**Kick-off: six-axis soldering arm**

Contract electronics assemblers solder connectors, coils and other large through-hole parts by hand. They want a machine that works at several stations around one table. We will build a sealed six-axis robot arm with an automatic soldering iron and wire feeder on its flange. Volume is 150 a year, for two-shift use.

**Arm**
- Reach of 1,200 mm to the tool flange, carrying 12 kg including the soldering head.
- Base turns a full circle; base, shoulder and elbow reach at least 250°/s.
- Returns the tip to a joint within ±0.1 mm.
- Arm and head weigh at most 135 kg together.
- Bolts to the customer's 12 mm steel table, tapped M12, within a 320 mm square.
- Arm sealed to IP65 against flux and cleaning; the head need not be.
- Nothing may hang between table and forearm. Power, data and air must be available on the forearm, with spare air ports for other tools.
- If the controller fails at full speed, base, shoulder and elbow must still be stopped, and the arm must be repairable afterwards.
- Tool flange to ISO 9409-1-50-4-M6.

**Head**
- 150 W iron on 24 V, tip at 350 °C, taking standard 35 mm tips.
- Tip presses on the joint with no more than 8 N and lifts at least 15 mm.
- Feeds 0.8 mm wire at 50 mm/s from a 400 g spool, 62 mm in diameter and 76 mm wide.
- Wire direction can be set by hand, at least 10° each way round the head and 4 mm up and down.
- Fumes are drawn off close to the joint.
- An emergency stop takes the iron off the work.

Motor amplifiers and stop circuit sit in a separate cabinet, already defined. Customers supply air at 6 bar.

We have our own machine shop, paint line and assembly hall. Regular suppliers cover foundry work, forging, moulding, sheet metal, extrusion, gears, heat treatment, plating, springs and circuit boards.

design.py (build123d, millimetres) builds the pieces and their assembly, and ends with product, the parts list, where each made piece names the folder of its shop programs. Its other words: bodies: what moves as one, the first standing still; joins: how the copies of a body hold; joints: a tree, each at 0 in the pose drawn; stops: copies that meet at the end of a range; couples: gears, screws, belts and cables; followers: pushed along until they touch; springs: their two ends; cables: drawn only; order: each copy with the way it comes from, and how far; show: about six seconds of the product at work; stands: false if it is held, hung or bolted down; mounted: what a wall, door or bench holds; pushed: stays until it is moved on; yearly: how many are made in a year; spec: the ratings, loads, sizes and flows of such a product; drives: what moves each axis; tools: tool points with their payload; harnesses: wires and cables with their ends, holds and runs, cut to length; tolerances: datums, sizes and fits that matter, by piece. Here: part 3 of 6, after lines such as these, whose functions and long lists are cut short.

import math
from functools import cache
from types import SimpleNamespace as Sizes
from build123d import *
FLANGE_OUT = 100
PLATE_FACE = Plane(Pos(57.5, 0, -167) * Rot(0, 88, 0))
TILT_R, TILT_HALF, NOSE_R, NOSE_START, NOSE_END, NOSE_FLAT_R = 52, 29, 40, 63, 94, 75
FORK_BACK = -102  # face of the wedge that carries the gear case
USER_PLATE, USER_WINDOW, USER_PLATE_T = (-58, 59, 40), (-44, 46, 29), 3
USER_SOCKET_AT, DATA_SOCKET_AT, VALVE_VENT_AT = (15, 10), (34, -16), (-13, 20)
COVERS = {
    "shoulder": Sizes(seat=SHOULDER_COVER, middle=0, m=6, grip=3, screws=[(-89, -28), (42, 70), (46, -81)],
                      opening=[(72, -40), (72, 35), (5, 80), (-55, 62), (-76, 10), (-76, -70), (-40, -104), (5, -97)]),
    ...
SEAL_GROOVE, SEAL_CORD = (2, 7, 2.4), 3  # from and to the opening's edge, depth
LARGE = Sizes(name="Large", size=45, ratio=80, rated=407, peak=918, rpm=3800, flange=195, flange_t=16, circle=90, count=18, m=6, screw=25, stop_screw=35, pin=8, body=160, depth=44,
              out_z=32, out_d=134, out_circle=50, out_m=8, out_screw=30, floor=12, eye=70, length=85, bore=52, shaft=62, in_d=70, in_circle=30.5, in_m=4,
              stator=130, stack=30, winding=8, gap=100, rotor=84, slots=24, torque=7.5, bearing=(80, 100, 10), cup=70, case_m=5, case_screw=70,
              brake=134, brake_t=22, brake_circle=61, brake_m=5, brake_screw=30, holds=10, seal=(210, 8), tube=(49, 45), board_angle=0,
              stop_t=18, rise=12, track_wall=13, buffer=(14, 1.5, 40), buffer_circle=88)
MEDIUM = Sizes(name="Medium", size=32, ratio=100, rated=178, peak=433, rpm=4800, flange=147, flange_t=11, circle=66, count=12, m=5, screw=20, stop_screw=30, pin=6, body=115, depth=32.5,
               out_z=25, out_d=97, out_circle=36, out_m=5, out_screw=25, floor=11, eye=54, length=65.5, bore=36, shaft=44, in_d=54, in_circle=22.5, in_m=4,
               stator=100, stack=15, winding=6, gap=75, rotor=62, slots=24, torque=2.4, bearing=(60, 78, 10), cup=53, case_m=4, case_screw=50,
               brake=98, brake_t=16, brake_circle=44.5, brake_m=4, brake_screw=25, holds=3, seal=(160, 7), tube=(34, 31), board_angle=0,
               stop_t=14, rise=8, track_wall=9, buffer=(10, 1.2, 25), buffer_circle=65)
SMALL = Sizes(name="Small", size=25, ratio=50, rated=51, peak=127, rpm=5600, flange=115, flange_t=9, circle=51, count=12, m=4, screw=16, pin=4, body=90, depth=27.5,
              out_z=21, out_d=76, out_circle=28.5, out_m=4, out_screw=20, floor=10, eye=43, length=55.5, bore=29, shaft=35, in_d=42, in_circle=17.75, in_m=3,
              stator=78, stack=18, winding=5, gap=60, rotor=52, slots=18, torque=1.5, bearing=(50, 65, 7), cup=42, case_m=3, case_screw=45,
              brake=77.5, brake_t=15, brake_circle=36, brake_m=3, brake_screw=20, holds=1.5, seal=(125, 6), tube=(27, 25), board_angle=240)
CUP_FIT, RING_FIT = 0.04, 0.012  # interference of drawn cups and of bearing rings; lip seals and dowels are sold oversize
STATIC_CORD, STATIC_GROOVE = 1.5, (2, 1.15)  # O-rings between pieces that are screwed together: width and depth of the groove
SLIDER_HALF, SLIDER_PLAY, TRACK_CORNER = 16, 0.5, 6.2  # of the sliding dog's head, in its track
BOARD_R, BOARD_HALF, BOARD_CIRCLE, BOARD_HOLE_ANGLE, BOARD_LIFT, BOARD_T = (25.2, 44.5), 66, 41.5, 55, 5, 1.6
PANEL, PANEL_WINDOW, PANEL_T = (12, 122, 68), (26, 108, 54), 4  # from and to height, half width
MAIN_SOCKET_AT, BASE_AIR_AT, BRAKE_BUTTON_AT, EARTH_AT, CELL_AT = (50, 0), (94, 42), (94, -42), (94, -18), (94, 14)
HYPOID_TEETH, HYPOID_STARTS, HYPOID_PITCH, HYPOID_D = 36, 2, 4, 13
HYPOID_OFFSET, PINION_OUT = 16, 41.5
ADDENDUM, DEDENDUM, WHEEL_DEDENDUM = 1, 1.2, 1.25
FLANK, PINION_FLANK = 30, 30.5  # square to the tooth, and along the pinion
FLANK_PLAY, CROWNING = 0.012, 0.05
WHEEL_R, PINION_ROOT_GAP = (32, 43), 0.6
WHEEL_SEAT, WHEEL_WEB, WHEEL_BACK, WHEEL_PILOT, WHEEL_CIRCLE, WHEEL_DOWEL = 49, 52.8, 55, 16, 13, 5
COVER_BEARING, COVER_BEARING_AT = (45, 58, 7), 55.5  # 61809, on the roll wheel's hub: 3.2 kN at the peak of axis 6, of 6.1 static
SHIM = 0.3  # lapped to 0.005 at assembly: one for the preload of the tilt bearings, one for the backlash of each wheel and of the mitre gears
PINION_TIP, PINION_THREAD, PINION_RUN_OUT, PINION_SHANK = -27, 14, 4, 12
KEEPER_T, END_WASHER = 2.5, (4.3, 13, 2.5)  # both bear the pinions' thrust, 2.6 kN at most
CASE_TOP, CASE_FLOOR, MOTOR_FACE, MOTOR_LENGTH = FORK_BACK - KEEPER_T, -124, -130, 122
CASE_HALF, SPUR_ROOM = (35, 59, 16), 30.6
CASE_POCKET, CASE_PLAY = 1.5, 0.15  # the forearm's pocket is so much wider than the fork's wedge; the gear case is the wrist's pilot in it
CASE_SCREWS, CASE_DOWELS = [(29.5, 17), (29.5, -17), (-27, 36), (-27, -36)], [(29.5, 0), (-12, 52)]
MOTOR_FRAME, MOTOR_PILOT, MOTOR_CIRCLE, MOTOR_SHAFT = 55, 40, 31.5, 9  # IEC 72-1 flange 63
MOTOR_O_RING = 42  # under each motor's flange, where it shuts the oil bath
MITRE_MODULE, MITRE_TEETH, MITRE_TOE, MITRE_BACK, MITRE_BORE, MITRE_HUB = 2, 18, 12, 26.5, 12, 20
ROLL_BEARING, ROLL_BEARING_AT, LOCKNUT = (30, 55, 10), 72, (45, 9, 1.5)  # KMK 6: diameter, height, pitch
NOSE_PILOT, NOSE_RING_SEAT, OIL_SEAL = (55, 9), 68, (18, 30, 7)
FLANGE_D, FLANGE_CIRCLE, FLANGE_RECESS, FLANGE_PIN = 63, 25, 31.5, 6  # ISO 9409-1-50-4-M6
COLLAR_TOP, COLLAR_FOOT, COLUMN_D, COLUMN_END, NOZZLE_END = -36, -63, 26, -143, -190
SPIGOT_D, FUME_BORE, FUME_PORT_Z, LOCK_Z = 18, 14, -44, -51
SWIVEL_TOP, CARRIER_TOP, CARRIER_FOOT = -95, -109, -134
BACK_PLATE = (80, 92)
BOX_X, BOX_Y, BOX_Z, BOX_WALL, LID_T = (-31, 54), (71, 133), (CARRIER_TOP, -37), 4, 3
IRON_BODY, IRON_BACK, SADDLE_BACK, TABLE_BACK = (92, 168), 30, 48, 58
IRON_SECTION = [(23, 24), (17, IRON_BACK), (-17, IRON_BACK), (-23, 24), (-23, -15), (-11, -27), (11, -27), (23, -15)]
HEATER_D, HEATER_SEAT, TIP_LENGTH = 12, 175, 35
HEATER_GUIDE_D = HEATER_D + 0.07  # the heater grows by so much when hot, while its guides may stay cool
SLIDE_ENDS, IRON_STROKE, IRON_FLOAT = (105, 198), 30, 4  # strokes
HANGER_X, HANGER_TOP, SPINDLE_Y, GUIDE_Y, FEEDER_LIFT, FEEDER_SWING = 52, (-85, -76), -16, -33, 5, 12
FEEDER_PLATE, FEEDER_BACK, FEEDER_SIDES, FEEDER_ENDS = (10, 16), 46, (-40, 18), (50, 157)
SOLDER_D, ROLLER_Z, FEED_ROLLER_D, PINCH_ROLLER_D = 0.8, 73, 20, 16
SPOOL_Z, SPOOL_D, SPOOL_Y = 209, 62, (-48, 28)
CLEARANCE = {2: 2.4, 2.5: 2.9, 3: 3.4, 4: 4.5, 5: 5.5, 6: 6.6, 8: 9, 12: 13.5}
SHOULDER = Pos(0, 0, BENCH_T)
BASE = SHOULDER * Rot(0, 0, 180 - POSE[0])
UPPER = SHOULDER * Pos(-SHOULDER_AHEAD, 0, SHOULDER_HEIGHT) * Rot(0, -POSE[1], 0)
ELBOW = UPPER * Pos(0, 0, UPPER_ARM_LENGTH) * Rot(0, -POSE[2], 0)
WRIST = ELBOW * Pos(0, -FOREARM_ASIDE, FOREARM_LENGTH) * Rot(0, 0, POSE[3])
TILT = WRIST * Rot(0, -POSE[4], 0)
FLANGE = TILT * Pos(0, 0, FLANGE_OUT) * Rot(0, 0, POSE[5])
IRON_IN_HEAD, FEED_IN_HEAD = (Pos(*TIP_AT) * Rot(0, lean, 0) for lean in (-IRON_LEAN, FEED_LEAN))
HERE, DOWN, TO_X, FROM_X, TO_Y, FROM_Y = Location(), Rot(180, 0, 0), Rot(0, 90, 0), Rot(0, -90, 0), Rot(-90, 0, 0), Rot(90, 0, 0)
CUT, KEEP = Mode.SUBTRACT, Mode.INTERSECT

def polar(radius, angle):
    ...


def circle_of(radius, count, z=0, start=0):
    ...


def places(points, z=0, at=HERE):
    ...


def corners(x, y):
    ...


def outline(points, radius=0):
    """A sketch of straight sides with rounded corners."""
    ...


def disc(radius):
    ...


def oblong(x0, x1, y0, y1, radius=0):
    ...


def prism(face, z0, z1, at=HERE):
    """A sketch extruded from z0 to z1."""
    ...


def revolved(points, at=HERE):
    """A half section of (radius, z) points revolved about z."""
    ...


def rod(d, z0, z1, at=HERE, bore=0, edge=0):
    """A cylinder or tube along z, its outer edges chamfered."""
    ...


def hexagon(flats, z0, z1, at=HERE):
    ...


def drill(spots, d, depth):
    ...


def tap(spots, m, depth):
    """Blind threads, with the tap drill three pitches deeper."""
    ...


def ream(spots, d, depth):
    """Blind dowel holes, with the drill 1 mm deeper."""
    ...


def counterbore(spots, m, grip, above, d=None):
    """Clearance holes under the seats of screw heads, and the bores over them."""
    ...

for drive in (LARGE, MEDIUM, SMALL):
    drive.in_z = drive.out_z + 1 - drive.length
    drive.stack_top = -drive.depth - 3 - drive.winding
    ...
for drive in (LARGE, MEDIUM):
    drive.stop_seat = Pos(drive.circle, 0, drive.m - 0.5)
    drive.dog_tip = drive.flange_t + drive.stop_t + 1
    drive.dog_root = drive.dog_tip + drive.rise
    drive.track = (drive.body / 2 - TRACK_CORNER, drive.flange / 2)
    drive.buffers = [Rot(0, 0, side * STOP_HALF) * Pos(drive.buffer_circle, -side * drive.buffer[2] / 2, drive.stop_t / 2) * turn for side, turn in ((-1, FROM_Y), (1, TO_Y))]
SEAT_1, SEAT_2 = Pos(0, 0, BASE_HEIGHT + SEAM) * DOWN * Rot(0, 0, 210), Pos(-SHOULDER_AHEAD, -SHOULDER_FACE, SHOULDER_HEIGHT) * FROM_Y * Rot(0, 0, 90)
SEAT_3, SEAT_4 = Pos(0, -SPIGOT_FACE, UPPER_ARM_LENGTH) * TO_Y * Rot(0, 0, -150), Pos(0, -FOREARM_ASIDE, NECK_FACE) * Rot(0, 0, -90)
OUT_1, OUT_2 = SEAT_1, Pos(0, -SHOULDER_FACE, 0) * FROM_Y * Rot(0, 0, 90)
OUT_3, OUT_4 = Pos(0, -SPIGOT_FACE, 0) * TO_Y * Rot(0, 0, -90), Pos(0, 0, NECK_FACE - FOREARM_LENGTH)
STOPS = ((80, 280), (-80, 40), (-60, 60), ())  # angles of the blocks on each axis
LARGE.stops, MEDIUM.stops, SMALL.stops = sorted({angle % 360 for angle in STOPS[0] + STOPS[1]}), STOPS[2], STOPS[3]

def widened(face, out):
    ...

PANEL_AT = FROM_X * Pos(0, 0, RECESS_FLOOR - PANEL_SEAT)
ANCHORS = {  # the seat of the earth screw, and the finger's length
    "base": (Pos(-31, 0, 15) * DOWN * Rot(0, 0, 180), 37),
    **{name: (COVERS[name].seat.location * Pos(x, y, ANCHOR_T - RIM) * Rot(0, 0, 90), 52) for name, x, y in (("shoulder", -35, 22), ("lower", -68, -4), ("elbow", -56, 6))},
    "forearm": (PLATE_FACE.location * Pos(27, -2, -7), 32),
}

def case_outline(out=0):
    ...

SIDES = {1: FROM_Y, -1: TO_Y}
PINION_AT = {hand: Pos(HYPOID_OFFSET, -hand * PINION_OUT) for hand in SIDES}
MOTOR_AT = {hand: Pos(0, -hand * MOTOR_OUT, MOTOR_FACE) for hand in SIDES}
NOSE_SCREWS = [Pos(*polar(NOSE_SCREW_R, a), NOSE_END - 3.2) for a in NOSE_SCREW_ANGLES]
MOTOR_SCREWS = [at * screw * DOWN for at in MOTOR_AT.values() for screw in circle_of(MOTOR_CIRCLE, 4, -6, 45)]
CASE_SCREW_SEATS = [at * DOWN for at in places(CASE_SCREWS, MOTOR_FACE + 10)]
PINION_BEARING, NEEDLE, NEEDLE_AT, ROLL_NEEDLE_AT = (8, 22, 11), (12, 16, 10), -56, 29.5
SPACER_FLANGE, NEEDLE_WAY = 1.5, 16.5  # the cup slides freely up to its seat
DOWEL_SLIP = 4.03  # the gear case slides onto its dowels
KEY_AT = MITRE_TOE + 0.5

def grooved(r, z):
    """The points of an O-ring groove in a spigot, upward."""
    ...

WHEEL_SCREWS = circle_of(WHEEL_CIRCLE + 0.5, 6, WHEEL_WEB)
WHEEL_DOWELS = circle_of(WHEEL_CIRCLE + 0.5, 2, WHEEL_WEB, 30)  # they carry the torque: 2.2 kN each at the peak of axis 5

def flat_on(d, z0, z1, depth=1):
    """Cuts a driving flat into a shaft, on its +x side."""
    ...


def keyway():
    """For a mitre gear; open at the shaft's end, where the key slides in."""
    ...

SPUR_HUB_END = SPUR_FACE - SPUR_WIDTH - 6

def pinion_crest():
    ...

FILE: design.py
def hypoid_pinion(hand):
    """Two starts, as on a worm; it meshes off the wheel's centre. The thread runs out in a round groove, right ahead of the needle bearing."""
    tip, root, lead = HYPOID_D / 2 + ADDENDUM, HYPOID_D / 2 - DEDENDUM, HYPOID_PITCH * HYPOID_STARTS
    end, seat, flare = PINION_TIP - PINION_THREAD, FORK_BACK + PINION_BEARING[2], (tip + 0.2 - root) * math.tan(math.radians(PINION_FLANK))
    shank, run_out = PINION_SHANK / 2 - 0.005, PINION_RUN_OUT / 2
    with BuildPart() as pinion:
        add(revolved([*pinion_crest(), (0, end)]))
        half = PINION_ROOT_GAP / 2
        groove = Face(Wire.make_polygon([(root, 0, -half), (tip + 0.2, 0, -half - flare), (tip + 0.2, 0, half + flare), (root, 0, half)]))
        turn = Solid.sweep(groove, Edge.make_helix(lead, lead, HYPOID_D / 2, lefthand=hand == 1), is_frenet=True)
        for k in range(-1, PINION_THREAD // HYPOID_PITCH + HYPOID_STARTS):
            add(turn.moved(Pos(0, 0, PINION_TIP - HYPOID_PITCH * (k + 1))), mode=CUT)
        with BuildSketch(Plane.XZ):
            add(outline([(0, end), (0, SPUR_HUB_END + 0.5), (3.5, SPUR_HUB_END + 0.5), (4, SPUR_HUB_END + 1), (4, seat), (shank, seat), (shank, end - run_out), (root - 0.1, end - run_out), (root - 0.1, end)]))
            with Locations((root - 0.1 + run_out, end - run_out)):
                Circle(run_out, mode=CUT)
        revolve(axis=Axis.Z)
        tap([Pos(0, 0, SPUR_HUB_END + 0.5) * DOWN], 4, 8.5)
        flat_on(8, SPUR_HUB_END, SPUR_HUB_END + 6, 0.7)
    return pinion.part


@cache
def make_pinion_spacer():
    """Pushes the needle bearing home, until the ball bearing holds its flange against the shim on the fork's shoulder."""
    seat, r = FORK_BACK + PINION_BEARING[2], PINION_BEARING[1] / 2 - 0.1
    with BuildPart() as spacer:
        add(revolved([(8, seat), (r, seat), (r, seat + SPACER_FLANGE), (7.9, seat + SPACER_FLANGE), (7.9, NEEDLE_AT), (6.5, NEEDLE_AT), (6.5, seat + 0.4), (8, seat + 0.4)]))
    return spacer.part


WHEEL_ROLLS = HYPOID_PITCH * HYPOID_TEETH / (2 * math.pi)
WHEEL_TIPS = PINION_OUT + HYPOID_D / 2 - ADDENDUM


def wheel_flank(hand, side, depth):
    """A line along one flank of a tooth gap, so deep under the pitch plane.

    The turning thread acts as a rack: it touches the wheel where its normal passes through the point on which the wheel rolls.
    The flank is crowned, so that the ends of the teeth run free.
    """
    r, rise, slope = HYPOID_D / 2, HYPOID_PITCH * HYPOID_STARTS / (2 * math.pi), math.tan(math.radians(PINION_FLANK))
    half, points = (HYPOID_PITCH - PINION_ROOT_GAP) / 2 - DEDENDUM * slope + FLANK_PLAY, []
    for aside in (1.9, 1.4, 1, 0.7, 0.4, 0.2, 0, -0.2, -0.4, -0.6):
        u, radius = side * aside, math.hypot(aside, r)
        thread = side * (half - (radius - r) * slope + CROWNING * aside**2) - rise * math.atan2(u, r)
        lean = -aside * slope / radius - rise * r / radius**2
        touch = Vector(HYPOID_OFFSET + u, (WHEEL_ROLLS - HYPOID_OFFSET - u) / lean)
        inward = Vector(lean, -1).normalized() * side * depth * math.tan(math.radians(FLANK))
        point = (touch + inward).rotate(Axis.Z, math.degrees((thread - touch.Y) / WHEEL_ROLLS))
        if WHEEL_R[0] - 4 < touch.length < WHEEL_R[1] + 7:
            points.append(Vector(point.X, hand * point.Y, PINION_OUT + r + depth))
    return Edge.make_spline(points)


def hypoid_wheel(hand):
    """The roll wheel has a hub for the bearing in the cheek cover."""
    journal, top = (COVER_BEARING[0] + RING_FIT) / 2, COVER_BEARING_AT + COVER_BEARING[2]
    hub = [(journal + 1.5, WHEEL_BACK), (journal + 1.5, COVER_BEARING_AT), (journal, COVER_BEARING_AT), (journal, top - 0.5), (journal - 0.5, top), (18, top)]
    with BuildPart() as wheel:
        add(revolved([(WHEEL_PILOT / 2, WHEEL_SEAT + SHIM), (WHEEL_R[0], WHEEL_SEAT + SHIM), (WHEEL_R[0], WHEEL_TIPS),
                      (WHEEL_R[1], WHEEL_TIPS), (WHEEL_R[1], WHEEL_WEB), (41, WHEEL_WEB), (38.5, WHEEL_BACK), *(hub if hand < 0 else [(20, WHEEL_BACK)]), (18, WHEEL_WEB), (WHEEL_PILOT / 2, WHEEL_WEB)]))
        sections = []
        for depth in (-ADDENDUM - 0.1, WHEEL_DEDENDUM):
            a, b = (wheel_flank(hand, side, depth) for side in (1, -1))
            sections.append(Wire([a, Edge.make_line(a @ 1, b @ 1), b, Edge.make_line(b @ 0, a @ 0)]))
        gap = Solid.make_loft(sections, ruled=True) & rod(2 * WHEEL_R[1] + 1, 0, WHEEL_BACK, bore=2 * WHEEL_R[0] - 1)
        add([gap.moved(Rot(0, 0, 360 * k / HYPOID_TEETH)) for k in range(HYPOID_TEETH)], mode=CUT)
        drill(WHEEL_SCREWS, CLEARANCE[4], 4)
        drill(WHEEL_DOWELS, WHEEL_DOWEL, 4)
    return wheel.part


def make_tilt_pinion():
    return hypoid_pinion(1)


def make_roll_pinion():
    return hypoid_pinion(-1)


def make_tilt_wheel():
    return hypoid_wheel(1)


def make_roll_wheel():
    return hypoid_wheel(-1)


def make_bearing_keeper():
    """Clamped between fork and gear case, with flange sealant."""
    with BuildPart() as plate:
        add(prism(case_outline(CASE_POCKET - 0.7), 0, KEEPER_T))
        add([rod(18.5, 0, KEEPER_T, at) for at in PINION_AT.values()], mode=CUT)
        drill(places(CASE_SCREWS + CASE_DOWELS, KEEPER_T), CLEARANCE[4], KEEPER_T)
    return plate.part


REBATE, REBATE_END = CASE_POCKET - SEAL_GROOVE[2], CASE_TOP - 3.8


def make_wrist_seal():
    """An O-ring in the gear case's rebate; it shuts the forearm's mouth."""
    with BuildPart() as seal:
        path = case_outline(REBATE + SEAL_CORD / 2).outer_wire()
        with BuildSketch(Plane(path @ 0, z_dir=path % 0)):
            Circle(SEAL_CORD / 2)
        sweep(path=path)
    return seal.part


def make_gear_case():
    with BuildPart() as case:
        add([prism(case_outline(CASE_POCKET - CASE_PLAY), MOTOR_FACE, REBATE_END), prism(case_outline(REBATE), REBATE_END, CASE_TOP)])
        for hand in SIDES:
            add([rod(SPUR_ROOM, CASE_FLOOR, CASE_TOP, PINION_AT[hand]), rod(20, 0, 30, MOTOR_AT[hand]), rod(MOTOR_PILOT, 0, 3, MOTOR_AT[hand])], mode=CUT)
            add(rod(MOTOR_O_RING + 2 * STATIC_GROOVE[0], 0, STATIC_GROOVE[1], MOTOR_AT[hand], MOTOR_O_RING), mode=CUT)
        drill([at * Pos(0, 0, -6) for at in MOTOR_SCREWS], 4.2, 30)
        drill([at * Pos(0, 0, -6) for at in MOTOR_SCREWS], 5, 8)
        counterbore(CASE_SCREW_SEATS, 4, 20, 10)
        ream(places(CASE_DOWELS, CASE_TOP), DOWEL_SLIP, 6)
    return case.part


@cache
def make_wrist_motor():
    """With brake and an absolute encoder that counts its turns without a cell; both sockets are in its rear face."""
    half = MOTOR_FRAME / 2
    with BuildPart() as motor:
        add(prism(oblong(-half, half, -half, half, 4), -MOTOR_LENGTH, 0))
        add([prism(oblong(-5, 12, -5, 12, 4.5), -MOTOR_LENGTH, -6, Rot(0, 0, 90 * k) * Pos(*polar(MOTOR_CIRCLE, 45))) for k in range(4)], mode=CUT)
        add(rod(MOTOR_PILOT - 0.02, -1, 2.5, edge=0.4))
        drill(circle_of(MOTOR_CIRCLE, 4, 0, 45), CLEARANCE[5], 6)
        add([rod(12.1, -100, 3), rod(27, -70, -14)], mode=CUT)
        add([prism(oblong(-3.6, 3.6, -5.1, 5.1), 0, 6.5, Pos(-10, 0, -MOTOR_LENGTH)), prism(oblong(-2.3, 2.3, -3.3, 3.3), 0, 3.5, Pos(6, 0, -MOTOR_LENGTH))], mode=CUT)
    return motor.part


@cache
def make_wrist_motor_rotor():
    with BuildPart() as rotor:
        add([rod(MOTOR_SHAFT, 0, 25, edge=0.5), rod(12, -99.95, 2), rod(26, -69.5, -14.5)])
        flat_on(MOTOR_SHAFT, 3, 25, 0.5)
    return rotor.part


def make_nose():
    """Its rear wall holds the seal that keeps the oil in the tilt housing; the bearing ahead of it runs in grease."""
    race, top, ring = ROLL_BEARING[1] / 2, ROLL_BEARING_AT + ROLL_BEARING[2] - 0.3, NOSE_RING_SEAT / 2
    pilot, rear, seal, front = NOSE_PILOT[0] / 2 - 0.01, NOSE_START - NOSE_PILOT[1], OIL_SEAL[1] / 2, NOSE_END - 4.7
    with BuildPart() as nose:
        add(revolved([(seal + 0.5, rear), (pilot - 0.5, rear), (pilot, rear + 0.5), *grooved(pilot, NOSE_SEAL_AT), (pilot, NOSE_START), (NOSE_R, NOSE_START), (NOSE_R, front),
                      (ring + 0.45, front), (ring, front - 1.2), (ring, top), (race + 0.5, top), (race, top - 0.5), (race, ROLL_BEARING_AT), (24.5, ROLL_BEARING_AT),
                      (24.5, LOCKNUT_AT - 0.8), (seal - 3, LOCKNUT_AT - 0.8), (seal - 3, OIL_SEAL_AT), (seal, OIL_SEAL_AT), (seal, rear + 1)]))
        add([rod(2 * NOSE_FLAT_R, TILT_HALF, 50, side) for side in SIDES.values()], mode=CUT)
        drill(NOSE_SCREWS, CLEARANCE[3], 30)
    return nose.part


def make_nose_ring():
    """Clamps the bearing's outer ring; the flange's greased O-ring, squeezed by a tenth, wipes its bore and keeps water out."""
    foot, bore, r = ROLL_BEARING_AT + ROLL_BEARING[2], FLANGE_D / 2 + 0.15, NOSE_RING_SEAT / 2 - 0.02
    with BuildPart() as ring:
        add(revolved([(24.5, foot), (r - 0.3, foot), (r, foot + 0.3), *grooved(r, RING_SEAL_AT), (r, NOSE_END - 4.5), (NOSE_R + 1.2, NOSE_END - 4.5), (NOSE_R + 1.2, NOSE_END),
                      (bore + 0.6, NOSE_END), (bore, NOSE_END - 1), (bore, foot + 3.7), (bore - 1.2, foot + 2.5), (24.5, foot + 2.5)]))
        counterbore(NOSE_SCREWS, 3, 2, 4)
    return ring.part


FLANGE_HOLES, FLANGE_THREAD = circle_of(FLANGE_CIRCLE, 4, 0, 45), 9.5  # blind
NOSE_SEAL_AT, RING_SEAL_AT, FLANGE_SEAL_Z = 58.5, 84, 90.5
LOCKNUT_AT, OIL_SEAL_AT = ROLL_BEARING_AT - LOCKNUT[1], NOSE_START - NOSE_PILOT[1] + OIL_SEAL[2]
LOCKNUT_SCREW = Rot(0, 0, 45) * Pos(ROLL_BEARING[0] / 2 + 6, 0, 4) * TO_X


def make_tool_flange():
    """It is pressed into its bearing, and held there by a locknut; the screw in its end only holds the gear."""
    r, seat, top = FLANGE_D / 2, (ROLL_BEARING[0] + RING_FIT) / 2, ROLL_BEARING_AT + ROLL_BEARING[2]
    gear, shaft, thread, shoulder = MITRE_BORE / 2 - 0.01, OIL_SEAL[0] / 2, ROLL_BEARING[0] / 2, MITRE_BACK + SHIM
    with BuildPart() as flange:
        add(revolved([(0, KEY_AT), (gear - 0.4, KEY_AT), (gear, KEY_AT + 0.5), (gear, shoulder), (shaft - 0.6, shoulder), (shaft, shoulder + 2), (shaft, LOCKNUT_AT),
                      (thread - 1, LOCKNUT_AT), (thread, LOCKNUT_AT + 1), (thread, ROLL_BEARING_AT - 0.5), (thread - 1.2, ROLL_BEARING_AT - 0.5), (thread - 1.2, ROLL_BEARING_AT + 1.5),
                      (seat, ROLL_BEARING_AT + 1.5), (seat, top), (seat + 4, top), (seat + 4, top + 3), (r - 1.2, top + 3), (r, top + 4.2), (r, FLANGE_SEAL_Z - 1.35),
                      (r - 1.65, FLANGE_SEAL_Z - 1.35), (r - 1.65, FLANGE_SEAL_Z + 1.35), (r, FLANGE_SEAL_Z + 1.35), (r, FLANGE_OUT - 0.6), (r - 0.6, FLANGE_OUT),
                      (FLANGE_RECESS / 2 + 0.5, FLANGE_OUT), (FLANGE_RECESS / 2, FLANGE_OUT - 0.5), (FLANGE_RECESS / 2, FLANGE_OUT - 6), (0, FLANGE_OUT - 6)]))
        tap([Pos(0, 0, FLANGE_OUT) * at for at in FLANGE_HOLES], 6, FLANGE_THREAD)
        ream([Pos(0, FLANGE_CIRCLE, FLANGE_OUT)], FLANGE_PIN, 6)
        tap([Pos(0, 0, KEY_AT) * DOWN], 5, 11)
        keyway()
    return flange.part


def make_locknut():
    """Its set screw presses a threaded steel insert into the shaft's thread."""
    d, height, pitch = LOCKNUT
    with BuildPart() as nut:
        add(revolved([(ROLL_BEARING[0] / 2, 0), (d / 2, 0), (d / 2, height - 2), (19, height), (ROLL_BEARING[0] / 2, height)]))
        add([prism(oblong(d / 2 - 2, d, -2.5, 2.5), 0, height, Rot(0, 0, 90 * k)) for k in range(4)], mode=CUT)
        add(rod(6, -7, 2, LOCKNUT_SCREW), mode=CUT)
    return nut.part


# ---------------------------------------------------------------- soldering head: column and controller


def slab(face, y0, y1):
    """A sketch in x and z, extruded from y0 to y1."""
    return prism(face, -y1, -y0, FROM_Y)


def from_front(points, y):
    return [Pos(x, y, z) * FROM_Y for x, z in points]


def from_rear(points, y):
    return [Pos(x, y, z) * TO_Y for x, z in points]


ADAPTER_SCREWS = [Pos(0, 0, -8) * at * DOWN for at in FLANGE_HOLES]
LOCK_SCREW = Pos(0, -20, LOCK_Z) * FROM_Y
FUME_PORT = Pos(21, 0, FUME_PORT_Z) * TO_X
COLUMN_CLIP = Pos(0, 21.5, LOCK_Z) * TO_Y
NOZZLE_SCREW = Rot(0, 0, 40) * Pos(0, 0.02 - COLUMN_D / 2, COLUMN_END + 4) * FROM_Y
SPANNER_HOLE, ADAPTER_GROOVE = Pos(0, -32.5, -8) * FROM_Y, (-2.5, -3.6)
INDEX_HOLE = Pos(-14, 0, -73) * FROM_X
ACCESSORY_THREAD = Pos(-21, 30, -124) * FROM_X
CARRIER_SET_SCREWS = from_front([(0, -116), (0, -127)], -22)
CARRIER_HOLES = [(8, -121.5), (-8, -121.5)]
BOX_FEET = [Pos(x, 75.5, CARRIER_FOOT) * DOWN for x in (-16, 16)]
SWING_PIN = Pos(0, 19, CARRIER_TOP)
SLIDE_HOLES, TABLE_HOLES = [(x, 147 + z) for x, z in corners(12, 27)], [(x, 140 + z) for x, z in corners(12, 20)]
VALVE_HOLES = [(10, -147), (-10, -163)]


def make_adapter():
    pilot, spigot = FLANGE_RECESS / 2 - 0.015, SPIGOT_D / 2 - 0.015  # ISO 9409-1-50-4-M6
    with BuildPart() as adapter:
        add(revolved([(0, 4), (pilot - 0.5, 4), (pilot, 3.5), (pilot, 0), (32, 0), (32.5, -0.5), (32.5, -13.5), (32, -14), (21, -14), (21, -21.5), (20.5, -22), (11.5, -22),
                      (11.5, COLLAR_TOP), (spigot, COLLAR_TOP), (spigot, -59), (spigot - 1, -60), (5, -60), (5, -39), (0, -37.2)]))
        counterbore(ADAPTER_SCREWS, 6, 8, 20)
        drill([Pos(0, FLANGE_CIRCLE)], FLANGE_PIN, 14)
        drill([FUME_PORT], 6, 20)
        drill([SPANNER_HOLE], 4, 6)
        add(rod(66, *ADAPTER_GROOVE, bore=64), mode=CUT)
        add(prism(oblong(-9, 9, -12, -8), LOCK_Z - 4, LOCK_Z + 4), mode=CUT)
    return adapter.part


def make_column():
    r, socket = COLUMN_D / 2 - 0.02, SPIGOT_D / 2
    with BuildPart() as column:
        add(revolved([(socket + 0.5, COLLAR_TOP), (22, COLLAR_TOP), (22.5, COLLAR_TOP - 0.5), (22.5, COLLAR_FOOT + 0.5), (22, COLLAR_FOOT), (14, COLLAR_FOOT), (14, SWIVEL_TOP + 2.5),
                      (16, SWIVEL_TOP + 2.5), (16, SWIVEL_TOP), (r, SWIVEL_TOP), (r, COLUMN_END + 0.5), (r - 0.5, COLUMN_END), (10, COLUMN_END), (10, COLUMN_END + 8),
                      (FUME_BORE / 2, COLUMN_END + 8), (FUME_BORE / 2, -61), (socket, -61), (socket, COLLAR_TOP - 0.5)]))
        add([rod(6, -13, 0, LOCK_SCREW), rod(11, -2, 5, LOCK_SCREW), rod(10, -14, 0, FUME_PORT), rod(14, 0, 5, FUME_PORT), rod(3, -5, 1, NOZZLE_SCREW)], mode=CUT)
        add([prism(oblong(-9, 9, -15, -12), CARRIER_FOOT + 2, CARRIER_TOP - 2), prism(oblong(-9, 9, -20, 20), 0, 5, COLUMN_CLIP)], mode=CUT)
        tap([COLUMN_CLIP], 4, 7)
        drill([INDEX_HOLE], 2, 3)
    return column.part


def make_fume_nozzle():
    with BuildPart() as nozzle:
        add(rod(19.96, NOZZLE_END, COLUMN_END + 8, bore=FUME_BORE, edge=0.5))
    return nozzle.part


def make_hose_nipple():
    with BuildPart() as nipple:
        add([rod(10, -7, 0), hexagon(12, 0, 5), rod(11, 5, 10, edge=0.8)])
        drill([Pos(0, 0, 10)], 6, 17)
    return nipple.part


def make_carrier():
    with BuildPart() as carrier:
        with BuildSketch(Plane.XY.offset(CARRIER_FOOT)):
            Circle(21)
            add(oblong(-21, 21, 0, BACK_PLATE[0]))
            Circle(COLUMN_D / 2, mode=CUT)
        extrude(amount=CARRIER_TOP - CARRIER_FOOT)
        drill(CARRIER_SET_SCREWS, 6, 11)
        tap(from_rear(CARRIER_HOLES, BACK_PLATE[0]), 5, 11)
        ream([SWING_PIN], 3, 6)
        tap([ACCESSORY_THREAD], 6, 9)
        drill(BOX_FEET, CLEARANCE[4], CARRIER_TOP - CARRIER_FOOT)
    return carrier.part


def make_back_plate():
    shape = [(22, CARRIER_TOP), (-50, CARRIER_TOP), (-80, -57), (-115, -77), (-78, -141), (-22, -141), (-22, -170), (22, -170)]
    with BuildPart() as plate:
        add(slab(outline(shape, 6.5), *BACK_PLATE))
        counterbore(from_rear(CARRIER_HOLES, BACK_PLATE[0] + 6), 5, 6, 6)
        counterbore([IRON_IN_HEAD * at for at in from_rear(SLIDE_HOLES, BACK_PLATE[0] + 6)], 4, 6, 6)
        drill(from_rear(VALVE_HOLES, BACK_PLATE[1]), 3, 12)
    return plate.part


VALVE_PORTS = [Pos(-22, 100, -148) * FROM_X, Pos(-22, 100, -162) * FROM_X, Pos(22, 100, -162) * TO_X]


def make_valve():
    with BuildPart() as valve:
        add(slab(oblong(-22, 22, -170, -140, 1.5), BACK_PLATE[1], BACK_PLATE[1] + 16))
        add([slab(oblong(-6, 6, -140, -118, 1), BACK_PLATE[1] + 1, BACK_PLATE[1] + 15), rod(8, 0, 6, Pos(22, 100, -148) * TO_X, edge=1)])
        drill(from_rear(VALVE_HOLES, BACK_PLATE[1] + 16), CLEARANCE[3], 16)
        drill(VALVE_PORTS, 5, 5)
    return valve.part


BOX_MIDDLE = (sum(BOX_X) / 2, sum(BOX_Z) / 2)
LID_HOLES = [(BOX_MIDDLE[0] + x, BOX_MIDDLE[1] + z) for x, z in corners(38.5, 32)]
CONTROL_BOARD, CONTROL_HOLES = (29, 27), corners(25, 23)  # half sizes
CONTROL_AT = Pos(BOX_MIDDLE[0], BOX_Y[1] - BOX_WALL - 9, BOX_MIDDLE[1]) * FROM_Y
GLANDS = [*(Pos(BOX_X[0], 113, z) * FROM_X for z in (-57, -74, -91)), Pos(32, 105, CARRIER_TOP) * DOWN]
SUPPLY_GLAND = Pos(BOX_X[1], 98, -89) * TO_X
COUPLING_AT, COUPLING_MOUTH = Pos(BOX_X[1], 110, -54) * TO_X, Pos(-18, 12, 7.5) * FROM_X


def make_controller_box():
    (x0, x1), (z0, z1) = BOX_X, BOX_Z
    with BuildPart() as box:
        add(slab(oblong(x0, x1, z0, z1, 2), *BOX_Y))
        add(slab(oblong(x0 + BOX_WALL, x1 - BOX_WALL, z0 + BOX_WALL, z1 - BOX_WALL, 9), BOX_Y[0], BOX_Y[1] - BOX_WALL - 3), mode=CUT)
        tap(from_front(LID_HOLES, BOX_Y[0]), 3, 7)
        drill(places(CONTROL_HOLES, -6, CONTROL_AT), 3, 8)
        drill(GLANDS, 8, BOX_WALL + 1)
        drill([SUPPLY_GLAND], 12, BOX_WALL + 1)
        drill([COUPLING_AT], 4, BOX_WALL + 1)
        drill(BOX_FEET, 4, CARRIER_TOP - CARRIER_FOOT + BOX_WALL + 1)
    return box.part


def make_extractor_coupling():
    """Takes the hose of the fume extractor."""
    with BuildPart() as coupling:
        add([prism(oblong(-5, 5, -5, 12, 2), 0, 4), rod(14, -36, 0, COUPLING_MOUTH, edge=1)])
        add([rod(6, -36, 0, COUPLING_MOUTH), rod(CLEARANCE[4], 0, 4)], mode=CUT)
    return coupling.part


def make_controller_lid():
    with BuildPart() as lid:
        add(prism(oblong(*BOX_X, BOX_Z[0] + 0.2, BOX_Z[1], 2), 0, LID_T))
        drill(places(LID_HOLES, LID_T), CLEARANCE[3], LID_T)
    return lid.part


def make_controller_board():
    x, y = CONTROL_BOARD
    with BuildPart() as board:
        add(prism(oblong(-x, x, -y, y), 0, BOARD_T))
        drill(places(CONTROL_HOLES, BOARD_T), 3.2, BOARD_T)
    return board.part


@cache
def make_gland(cable):
    with BuildPart() as gland:
        add([rod(8, -5, 0), hexagon(11, 0, 2.5), rod(8.5, 2.5, 5), hexagon(11, 5, 11), rod(9.5, 10, 13.5, edge=1)])
        drill([Pos(0, 0, 14)], cable, 20)
    return gland.part


def make_supply_gland(cable):
    with BuildPart() as gland:
        add([rod(12, -5, 0), hexagon(15, 0, 3), rod(12.5, 3, 6), hexagon(15, 6, 13), rod(13, 12, 16, edge=1.5)])
        drill([Pos(0, 0, 16)], cable, 21)
    return gland.part


# ---------------------------------------------------------------- iron

SLIDE_PORTS = [Pos(-20, 66, z) * FROM_X for z in (179, 161)]
SLIDE_SENSORS = [Pos(-20, 76, z) * FROM_X for z in (145, 115)]
IRON_LOCK, IRON_PIVOT = (-39, 130), (0, 145)
IRON_SEAM = (146, 0.6, 0.4)  # place, width, depth
CAP_HOLES = [(12, 11), (-12, -11)]
FOOT_HOLES = [(14, 0), (-14, 0)]
HEATER_PIN = Pos(0, 9.5, HEATER_SEAT)
FLOAT_COLLAR, FLOAT_SPRING = (130, 138), (18.2, 1.1, 30)  # outer, wire, fitted length
TIP_SEAT = TIP_LENGTH + 3

def make_slide_body():
    with BuildPart() as body:
        add(prism(oblong(-20, 20, TABLE_BACK, BACK_PLATE[0], 1.5), *SLIDE_ENDS))
        add(prism(outline([(4, TABLE_BACK), (7, 66), (-7, 66), (-4, TABLE_BACK)]), 112, 160 + IRON_STROKE), mode=CUT)
        drill(from_rear(SLIDE_HOLES, BACK_PLATE[0]), 4, 8)
        drill(SLIDE_PORTS, 5, 5)
        add([prism(oblong(-9, 9, -2, 2), -3, 0, at) for at in SLIDE_SENSORS], mode=CUT)
    return body.part


def make_slide_table():
    with BuildPart() as table:
        add(prism(oblong(-19, 19, SADDLE_BACK, TABLE_BACK - 0.05, 1.5), SLIDE_ENDS[0], SLIDE_ENDS[1] - IRON_STROKE))
        add(prism(outline([(3.92, TABLE_BACK - 0.05), (6.92, 65.95), (-6.92, 65.95), (-3.92, TABLE_BACK - 0.05)]), 112, 160))
        drill(from_front(TABLE_HOLES, SADDLE_BACK), 4, 8)
    return table.part


def make_stroke_sensor():
    with BuildPart() as sensor:
        add(prism(oblong(-9, 9, -2, 2), -3, 3))
    return sensor.part


def make_flow_valve():
    """One-way throttle, M5 to 4 mm tube."""
    with BuildPart() as valve:
        add([rod(5, -3.5, 0), hexagon(9, 0, 4), rod(11, 4, 17, edge=0.8), rod(9, 17, 22), rod(5, 0, 11, Pos(0, 0, 10) * FROM_Y, edge=0.5)])
        drill([Pos(0, 0, 22)], 2.5, 26)
    return valve.part


def make_saddle():
    with BuildPart() as saddle:
        add(slab(outline([(20, 100), (20, 172), (-22, 172), (-22, 150), (-50, 150), (-50, 112), (-22, 100)], 6.5), IRON_BACK, SADDLE_BACK))
        counterbore(from_front(TABLE_HOLES, SADDLE_BACK - 6), 4, 6, 12)
        drill(from_front([IRON_LOCK], IRON_BACK), 5, 18)
        ream(from_front([IRON_PIVOT], IRON_BACK), 6, 7)
    return saddle.part


def make_iron_body():
    x, z = IRON_LOCK
    with BuildPart() as body:
        add(prism(outline(IRON_SECTION), *IRON_BODY))
        add(prism(oblong(x - 10, 0, 24, IRON_BACK), z - 12, z + 12))
        at, width, depth = IRON_SEAM
        add([rod(20, *IRON_BODY), prism(disc(50) - widened(outline(IRON_SECTION), -depth), at, at + width)], mode=CUT)
        drill(from_rear([IRON_LOCK], IRON_BACK), CLEARANCE[5], 6)
        ream(from_rear([IRON_PIVOT], IRON_BACK), 6, 9)
        tap(places(CAP_HOLES, IRON_BODY[1]), 3, 8)
        tap([at * DOWN for at in places(FOOT_HOLES, IRON_BODY[0])], 3, 8)
    return body.part


def make_clamp_pad():
    with BuildPart() as pad:
        add(prism(oblong(-9, 9, -9, 9, 1.5), 0, 10))
        drill([Pos(0, 0, 10)], CLEARANCE[5], 10)
    return pad.part


def make_lock_washer():
    """A cup round the head of each screw that the setter may loosen."""
    with BuildPart() as washer:
        add(revolved([(2.75, 0), (6.5, 0), (6.5, 4.5), (6, 5), (4.5, 5), (4.5, 2), (2.75, 2)]))
    return washer.part


def make_iron_top_cap():
    with BuildPart() as cap:
        top, stop, r = IRON_BODY[1], FLOAT_COLLAR[1] + IRON_FLOAT, HEATER_GUIDE_D / 2
        add(revolved([(r, stop), (7.2, stop), (7.7, stop + 0.5), (7.7, top), (22.5, top), (22.5, HEATER_SEAT - 2), (20.5, HEATER_SEAT), (r + 0.5, HEATER_SEAT), (r, HEATER_SEAT - 0.5)]))
        counterbore(places(CAP_HOLES, top + 3), 3, 3, 5)
        ream([HEATER_PIN], 2, 4)
    return cap.part


def make_iron_foot_cap():
    foot, r = IRON_BODY[0], HEATER_GUIDE_D / 2
    with BuildPart() as cap:
        add(revolved([(r, foot - 12), (16, foot - 12), (18, foot - 10), (18, foot), (9.98, foot), (9.98, foot + 1.5), (9.5, foot + 2), (r + 0.5, foot + 2), (r, foot + 1.5)]))
        counterbore([at * DOWN for at in places(FOOT_HOLES, foot - 9)], 3, 9, 4)
    return cap.part


def make_heater():
    """Cartridge with thermocouple; the head carries its socket."""
    r = HEATER_D / 2 - 0.03
    with BuildPart() as heater:
        add(revolved([(0, TIP_SEAT), (4, TIP_SEAT), (4, 52), (5, 52), (5, 64), (r, 64), (r, HEATER_SEAT), (11.5, HEATER_SEAT), (11.5, 184), (10.5, 185), (6, 185), (6, 192), (0, 192)]))
        drill([HEATER_PIN * DOWN], 2.1, 8)
    return heater.part


def make_heater_plug():
    with BuildPart() as plug:
        add([rod(16, 185, 194, edge=0.6), rod(15, 194, 209, edge=2), revolved([(0, 0), (6, 0), (5.5, 18), (3.5, 26), (0, 26)], Pos(0, 0, 201.5) * FROM_X)])
        add(rod(12, 185, 192), mode=CUT)
    return plug.part


FLOAT_SET_SCREW = Pos(0, 0, sum(FLOAT_COLLAR) / 2) * TO_X


def make_heater_collar():
    with BuildPart() as collar:
        add(rod(19, *FLOAT_COLLAR, bore=HEATER_D, edge=0.3))
        add(rod(3, 0, 10, FLOAT_SET_SCREW), mode=CUT)
    return collar.part


def coil_spring(outer, wire, length):
    with BuildPart() as spring:
        add(rod(outer, 0, length, bore=outer - 2 * wire))
    return spring.part


def make_tip_force_spring():
    return coil_spring(*FLOAT_SPRING)


def make_tip():
    with BuildPart() as tip:
        add(revolved([(0, 0), (0.6, 0), (2.7, 18), (2.7, TIP_LENGTH), (4, TIP_LENGTH), (4, TIP_SEAT), (0, TIP_SEAT)]))
    return tip.part


def make_tip_sleeve():
    with BuildPart() as sleeve:
        add(revolved([(2.75, 29), (3.6, 29), (5.5, 34), (5.5, 44), (8, 46), (8, 60), (7, 61), (5, 61), (5, 50), (4.5, 50), (4.5, 48), (4.25, 48), (4.25, TIP_LENGTH), (2.75, TIP_LENGTH)]))
        add([prism(oblong(-9, 9, 6.5, 9), 44, 61, Rot(0, 0, a)) for a in (0, 180)], mode=CUT)
    return sleeve.part


# ---------------------------------------------------------------- wire feeder and spool

SWIVEL_Z = (SWIVEL_TOP + CARRIER_TOP) / 2
SWIVEL_LOCK, LIFT_LOCK = Pos(25, -10, SWIVEL_Z) * FROM_Y, Pos(HANGER_X, -43, SWIVEL_Z) * FROM_Y
SWIVEL_EAR = 15  # rear face of the clamp's tapped ear
SWIVEL_TICKS = [Rot(0, 0, angle) * Pos(18.5, 0) for angle in range(-150, -55, 10)]
SPINDLE_AT, GUIDE_AT, SPINDLE_TOP = Pos(HANGER_X, SPINDLE_Y), Pos(HANGER_X, GUIDE_Y), HANGER_TOP[1] + 2
HANGER_HOLES = [(HANGER_X, -146.5), (HANGER_X, -156)]
FEED_ROLLER_AT, PINCH_AT = (SOLDER_D / 2 - FEED_ROLLER_D / 2, ROLLER_Z), (SOLDER_D / 2 + PINCH_ROLLER_D / 2, ROLLER_Z)
LEVER_PIVOT, LEVER_Y, LEVER_OPENS = (12, 92), (3.3, 9.9), 4
PINCH_SPRING, PINCH_SPRING_AT = (4.3, 0.8, 11), Pos(0.5, 6.6, 108) * TO_X
GEARBOX_HOLES = [(FEED_ROLLER_AT[0] + x, ROLLER_Z + z) for x, z in ((9, -9), (-9, -9), (-9, 24))]
FEEDER_SHAPE = [(FEEDER_SIDES[1], FEEDER_ENDS[0]), (FEEDER_SIDES[1], FEEDER_ENDS[1]), (FEEDER_SIDES[0], FEEDER_ENDS[1]), (FEEDER_SIDES[0], 66), (-26, FEEDER_ENDS[0])]
SPOOL_ARM_HOLES = [(13.5, 62), (13.5, 148), (-34.5, 148), (-34.5, 76)]
FEEDER_GLAND = Pos(FEEDER_SIDES[0], 32, 135) * FROM_X
SPOOL_AT = Pos(0, 0, SPOOL_Z) * TO_Y


def make_swivel_arm():
    with BuildPart() as arm:
        with BuildSketch(Plane.XY.offset(CARRIER_TOP + 0.05)) as plan:
            Circle(18.5)
            add(outline([(0, -10), (43, -10), (43, -43), (61, -43), (61, -2.05), (32, -2.05), (32, SWIVEL_EAR), (0, SWIVEL_EAR)], 3.5))
            fillet([v for v in plan.vertices() if abs(math.hypot(v.X, v.Y) - 18.5) < 0.01 and v.X > 0], 3.5)
            Circle(COLUMN_D / 2, mode=CUT)
            add(oblong(0, 33, 0, 3), mode=CUT)
        extrude(amount=SWIVEL_TOP - CARRIER_TOP - 0.1)
        with BuildSketch(Plane.XY.offset(CARRIER_TOP)):
            SlotArc(Edge.make_circle(SWING_PIN.position.Y, start_angle=90 - FEEDER_SWING + 0.3, end_angle=90 + FEEDER_SWING - 0.3), 3.2)
        extrude(amount=4.5, mode=CUT)
        add([rod(1, CARRIER_TOP, CARRIER_TOP + 4.5, at * Pos(0.2, 0)) for at in SWIVEL_TICKS], mode=CUT)
        drill([Pos(0, 0, SWIVEL_TOP) * at for at in (SPINDLE_AT, GUIDE_AT)], 6, 15)
        drill([SWIVEL_LOCK], CLEARANCE[5], 11)
        drill([SWIVEL_LOCK], 5, SWIVEL_EAR + 11)
        drill([LIFT_LOCK], 5, 10)
    return arm.part


def make_hanger():
    low, top = HANGER_TOP
    with BuildPart() as hanger:
        with BuildSketch(Plane.YZ.offset(HANGER_X - 6)) as side:
            add(outline([(FEEDER_PLATE[0], -161.5), (FEEDER_PLATE[0], top), (-39, top), (-39, low), (-2, low), (-2, -161.5)]))
            fillet([v for v in side.vertices() if abs(v.X + 2) + abs(v.Y - low) < 0.01], 4.5)
        extrude(amount=12)
        drill([Pos(0, 0, top) * SPINDLE_AT], 6, top - low)
        drill([Pos(0, 0, top) * GUIDE_AT], 4, top - low)
        counterbore(from_front(HANGER_HOLES, 3.5), 4, 7, 6)
    return hanger.part


def make_guide_rod():
    low, head = HANGER_TOP[0], CARRIER_TOP + 0.05 - FEEDER_LIFT
    with BuildPart() as guide:
        add(revolved([(0, low + 8), (1.6, low + 8), (2, low + 7.6), (2, low + 1.3), (1.5, low + 1.3), (1.5, low), (2.98, low), (2.98, head), (4.5, head), (4.5, head - 4), (0, head - 4)]))
        add([prism(oblong(3.5, 6, -6, 6), head - 4, head, Rot(0, 0, a)) for a in (0, 180)], mode=CUT)
    return guide.part


def fluted(d, z0, z1, count, flute=3):
    add([rod(flute, z0, z1, at) for at in circle_of(d / 2 + flute / 4, count)], mode=CUT)


def make_height_knob():
    with BuildPart() as knob:
        add(revolved([(0, SPINDLE_TOP), (2.4, SPINDLE_TOP), (3, SPINDLE_TOP - 0.6), (3, SWIVEL_TOP + 5), (2.98, SWIVEL_TOP + 5), (2.98, CARRIER_TOP), (5, CARRIER_TOP), (5, -122), (10.5, -122), (11, -122.5),
                      (11, -139), (8, -142), (0, -142)]))
        fluted(22, -142, -122, 14, 4)
    return knob.part


SPINDLE_SET_SCREW = Pos(0, 0, SWIVEL_TOP + 2.5) * TO_X


def make_spindle_collar():
    with BuildPart() as collar:
        add(rod(13, SWIVEL_TOP, HANGER_TOP[0] - FEEDER_LIFT, bore=6, edge=0.3))
        add(rod(3, 0, 7, SPINDLE_SET_SCREW), mode=CUT)
    return collar.part


def make_feeder_plate():
    front, back = FEEDER_PLATE
    with BuildPart() as plate:
        add(slab(outline([(x, min(z, 115)) for x, z in FEEDER_SHAPE], 8), front, back))
        add([slab(oblong(-5, 5, FEEDER_ENDS[0], 59), -5, front), slab(oblong(-6, 5, 87, 115), -6, front)])
        drill(from_front([FEED_ROLLER_AT], front), 8, 6)
        counterbore(from_front(GEARBOX_HOLES, front + 3.2), 3, 3, 3.2)
        drill(from_front([LEVER_PIVOT], front), 3, 6)
        drill([FEED_IN_HEAD.inverse() * at for at in from_front(HANGER_HOLES, front)], 4, 6)
        add([rod(5, FEEDER_ENDS[0], 59), rod(2.5, 87, 115)], mode=CUT)
        tap([Pos(0, 0, 115)], 6, 7)
        add(rod(4.5, 0, 4.5, PINCH_SPRING_AT), mode=CUT)
    return plate.part


def make_feeder_housing():
    with BuildPart() as housing:
        add(slab(outline(FEEDER_SHAPE, 8), FEEDER_PLATE[1], FEEDER_BACK))
        add(slab(outline([(9, 53), (9, 154), (-29, 154), (-29, 60), (-22, 53)], 5.5), FEEDER_PLATE[1] + 3, FEEDER_BACK), mode=CUT)
        drill(from_front([FEED_ROLLER_AT], FEEDER_PLATE[1]), 8, 3)
        drill(from_front(GEARBOX_HOLES, FEEDER_PLATE[1]), CLEARANCE[3], 3)
        tap(from_rear(SPOOL_ARM_HOLES, FEEDER_BACK), 3, 8)
        drill([FEEDER_GLAND], 8, 12)
    return housing.part


def make_spool_arm():
    """Also the lid of the feeder's housing."""
    with BuildPart() as arm:
        add(prism(outline([*FEEDER_SHAPE[:2], (9, FEEDER_ENDS[1] + 9), (9, SPOOL_Z + 9), (-9, SPOOL_Z + 9), (-9, FEEDER_ENDS[1]), *FEEDER_SHAPE[2:]], 8), 0, 4))
        drill(places(SPOOL_ARM_HOLES, 4), CLEARANCE[3], 4)
        drill([Pos(0, SPOOL_Z, 4)], CLEARANCE[5], 4)
    return arm.part


def make_feed_motor():
    """Worm gearbox, motor and encoder."""
    (x, z), floor = FEED_ROLLER_AT, FEEDER_PLATE[1] + 3
    with BuildPart() as motor:
        add([slab(oblong(x - 16, x + 16, z - 14, z + 31, 4), floor, floor + 25), rod(24, z + 31, z + 56, Pos(x, floor + 12.5), edge=1)])
        drill(from_front([FEED_ROLLER_AT], floor), 6.05, 20.05)
        drill(from_front(GEARBOX_HOLES, floor), 3, 6)
    return motor.part


def make_feed_motor_shaft():
    with BuildPart() as shaft:
        add(rod(5.98, -FEEDER_PLATE[1] - 23, 8))
        flat_on(6, -8, 8, 0.5)
    return shaft.part


ROLLER_SET_SCREW = Pos(0, 0, 6) * TO_X


def make_feed_roller():
    """Its groove is 0.1 shallower than the wire; each size of wire has its own roller and guide tube."""
    r, groove = FEED_ROLLER_D / 2, SOLDER_D / 2
    with BuildPart() as roller:
        add(revolved([(3, -9), (7, -9), (7, -3), (r, -3), (r, -groove), (r - 0.7, -groove), (r - 0.7, groove), (r, groove), (r, 3), (8.5, 3), (8.5, 9.5), (8, 10), (3, 10)]))
        add(rod(3, 0, 9, ROLLER_SET_SCREW), mode=CUT)
    return roller.part


def make_pinch_lever():
    with BuildPart() as lever:
        add(slab(outline([(3.5, 67), (16.5, 67), (16.5, 115), (6.6, 115), (6.6, 82), (3.5, 78)], 3), *LEVER_Y))
        drill(from_front([PINCH_AT], LEVER_Y[0]), 4, 7)
        drill(from_front([LEVER_PIVOT], LEVER_Y[0]), 5, 7)
        add(rod(4.5, 0, PINCH_SPRING[2], PINCH_SPRING_AT), mode=CUT)
    return lever.part


def make_lever_bush():
    with BuildPart() as bush:
        add(revolved([(1.6, -FEEDER_PLATE[0]), (2.48, -FEEDER_PLATE[0]), (2.48, 0.05 - LEVER_Y[0]), (4, 0.05 - LEVER_Y[0]), (4, -2.5), (1.6, -2.5)]))
    return bush.part


def make_thumb_wheel():
    """The axle of the pinch roller."""
    with BuildPart() as wheel:
        add(revolved([(0, -9), (1.6, -9), (2, -8.6), (2, -3.6), (1.5, -3.6), (1.5, -2.3), (2.5, -2.3), (2.5, 2.5), (3.7, 2.5), (3.7, 11), (10, 11), (10, 16.5), (9.5, 17), (4, 17), (4, 19), (0, 19)]))
        fluted(20, 11, 17, 14)
    return wheel.part


def make_pinch_spring():
    return coil_spring(*PINCH_SPRING)


def make_wire_guide():
    seat = FEEDER_ENDS[0]
    with BuildPart() as guide:
        add(revolved([(0.8, 32), (1.8, 32), (3.7, 42), (3.7, seat), (1.9, seat), (1.9, seat + 1.3), (2.5, seat + 1.3), (2.5, seat + 7.5), (2, seat + 8), (1.25, seat + 8), (1.25, 42), (0.8, 41.84)]))
    return guide.part


def make_wire_sensor():
    with BuildPart() as sensor:
        add([rod(6, 109, 115), rod(14, 115, 137, edge=1.5)])
        add(rod(2.5, 109, 137), mode=CUT)
    return sensor.part


def make_spool_axle():
    with BuildPart() as axle:
        add(rod(8, -88, FEEDER_BACK, edge=0.5))
        tap([Pos(0, 0, FEEDER_BACK)], 5, 10)
    return axle.part


RETAINER_SCREW = Pos(0, 0, 7.5) * TO_X


def make_spool_retainer():
    with BuildPart() as retainer:
        add(revolved([(4.05, -8), (9, -8), (9.95, -7), (9.95, 0), (19, 0), (19, 13.9), (18, 14.9), (4.05, 14.9)]))
        add(rod(4, 0, 20, RETAINER_SCREW), mode=CUT)
    return retainer.part


def make_wing_screw():
    with BuildPart() as screw:
        add(revolved([(0, -20), (1.6, -20), (2, -19.6), (2, 0), (4, 0), (3.2, 5), (0, 5)]))
        add(slab(outline([(3, 0.5), (10, 5), (9, 11), (2, 4.5), (-2, 4.5), (-9, 11), (-10, 5), (-3, 0.5)], 1.5), -0.8, 0.8))
    return screw.part


def make_spool():
    (y0, y1), r = SPOOL_Y, SPOOL_D / 2
    with BuildPart() as spool:
        add(revolved([(10, y0), (r, y0), (r, y0 + 3), (22, y0 + 3), (22, y1 - 3), (r, y1 - 3), (r, y1), (10, y1)]))
    return spool.part


# ---------------------------------------------------------------- where the copies go


def on(frames, spots=(HERE,)):
    """Each spot in each frame."""
    return [frame * spot for frame in (frames if isinstance(frames, list) else [frames]) for spot in spots]


def up(z):
    return Pos(0, 0, z)


def bracket_on(post, axis, lift, aside=9.5):
    """A cable bracket on its post, turned so that its finger passes beside the axis."""
    toward = (post.inverse() * axis).position
    return post * up(lift) * Rot(0, 0, math.degrees(math.atan2(toward.Y, toward.X) + math.asin(aside / math.hypot(toward.X, toward.Y))))


LARGE.seats, MEDIUM.seats, SMALL.seats = [SHOULDER * SEAT_1, SHOULDER * SEAT_2], [UPPER * SEAT_3], [ELBOW * SEAT_4]
LARGE.outs, MEDIUM.outs, SMALL.outs = [BASE * OUT_1, UPPER * OUT_2], [ELBOW * OUT_3], [WRIST * OUT_4]
DRIVES = [(d, seat, out) for d in (LARGE, MEDIUM, SMALL) for seat, out in zip(d.seats, d.outs)]
FLANGE_SCREWS = [[seat * hole * up(d.grip) for k, hole in enumerate(d.flange_holes) if all((360 * k / d.count - angle) % 360 for angle in stops)] for (d, seat, out), stops in zip(DRIVES, STOPS)]
BLOCKS = [[seat * Rot(0, 0, angle) * up(d.flange_t) for angle in stops] for (d, seat, out), stops in zip(DRIVES, STOPS)]
LARGE.blocks, MEDIUM.blocks = BLOCKS[0] + BLOCKS[1], BLOCKS[2]
SLIDERS = [seat * Rot(0, 0, sum(stops) / 2) * up(d.flange_t + drop) for (d, seat, out), stops, drop in zip(DRIVES, STOPS, (SLIDER_PLAY - 0.05, 0, 0))]
BOARDS = [seat * d.board for d, seat, out in DRIVES]
POST_AT, POST_HEIGHT = MEDIUM.seats[0] * MEDIUM.post, 12
BRACKET_AT = bracket_on(POST_AT, ELBOW, POST_HEIGHT)
ANCHOR_AT = [link * at for link, (at, length) in zip((BASE, SHOULDER, UPPER, ELBOW, WRIST), ANCHORS.values())]
COVER_AT = {name: link * COVERS[name].seat.location for name, link in (("shoulder", SHOULDER), ("elbow", ELBOW), ("lower", UPPER), ("upper", UPPER))}
COVER_SCREWS = {name: places(COVERS[name].screws, COVERS[name].grip, at) for name, at in COVER_AT.items()}
EARTH_STUD, EARTH_WASHER_T, LUG_T = BASE * PANEL_AT * Pos(*EARTH_AT) * DOWN, 1.2, 0.8
PANEL_FACE, USER_FACE = BASE * PANEL_AT * up(PANEL_T), WRIST * PLATE_FACE.location * up(USER_PLATE_T)
USER_PLUG_AT = USER_FACE * Pos(*USER_SOCKET_AT)

MITRE_PHASE, PINION_PHASE = 16, {1: 243, -1: 45}  # degrees at which the teeth mesh
CHEEKS = on(WRIST, SIDES.values())
TILT_SIDE, ROLL_SIDE, ROLL_SHAFT = TILT * SIDES[1], TILT * SIDES[-1], TILT * SIDES[-1] * Rot(0, 0, MITRE_PHASE)
TOOL = FLANGE * up(-FLANGE_OUT)
PINIONS = [WRIST * PINION_AT[hand] * Rot(0, 0, PINION_PHASE[hand]) for hand in SIDES]
MOTORS = on(WRIST, MOTOR_AT.values())
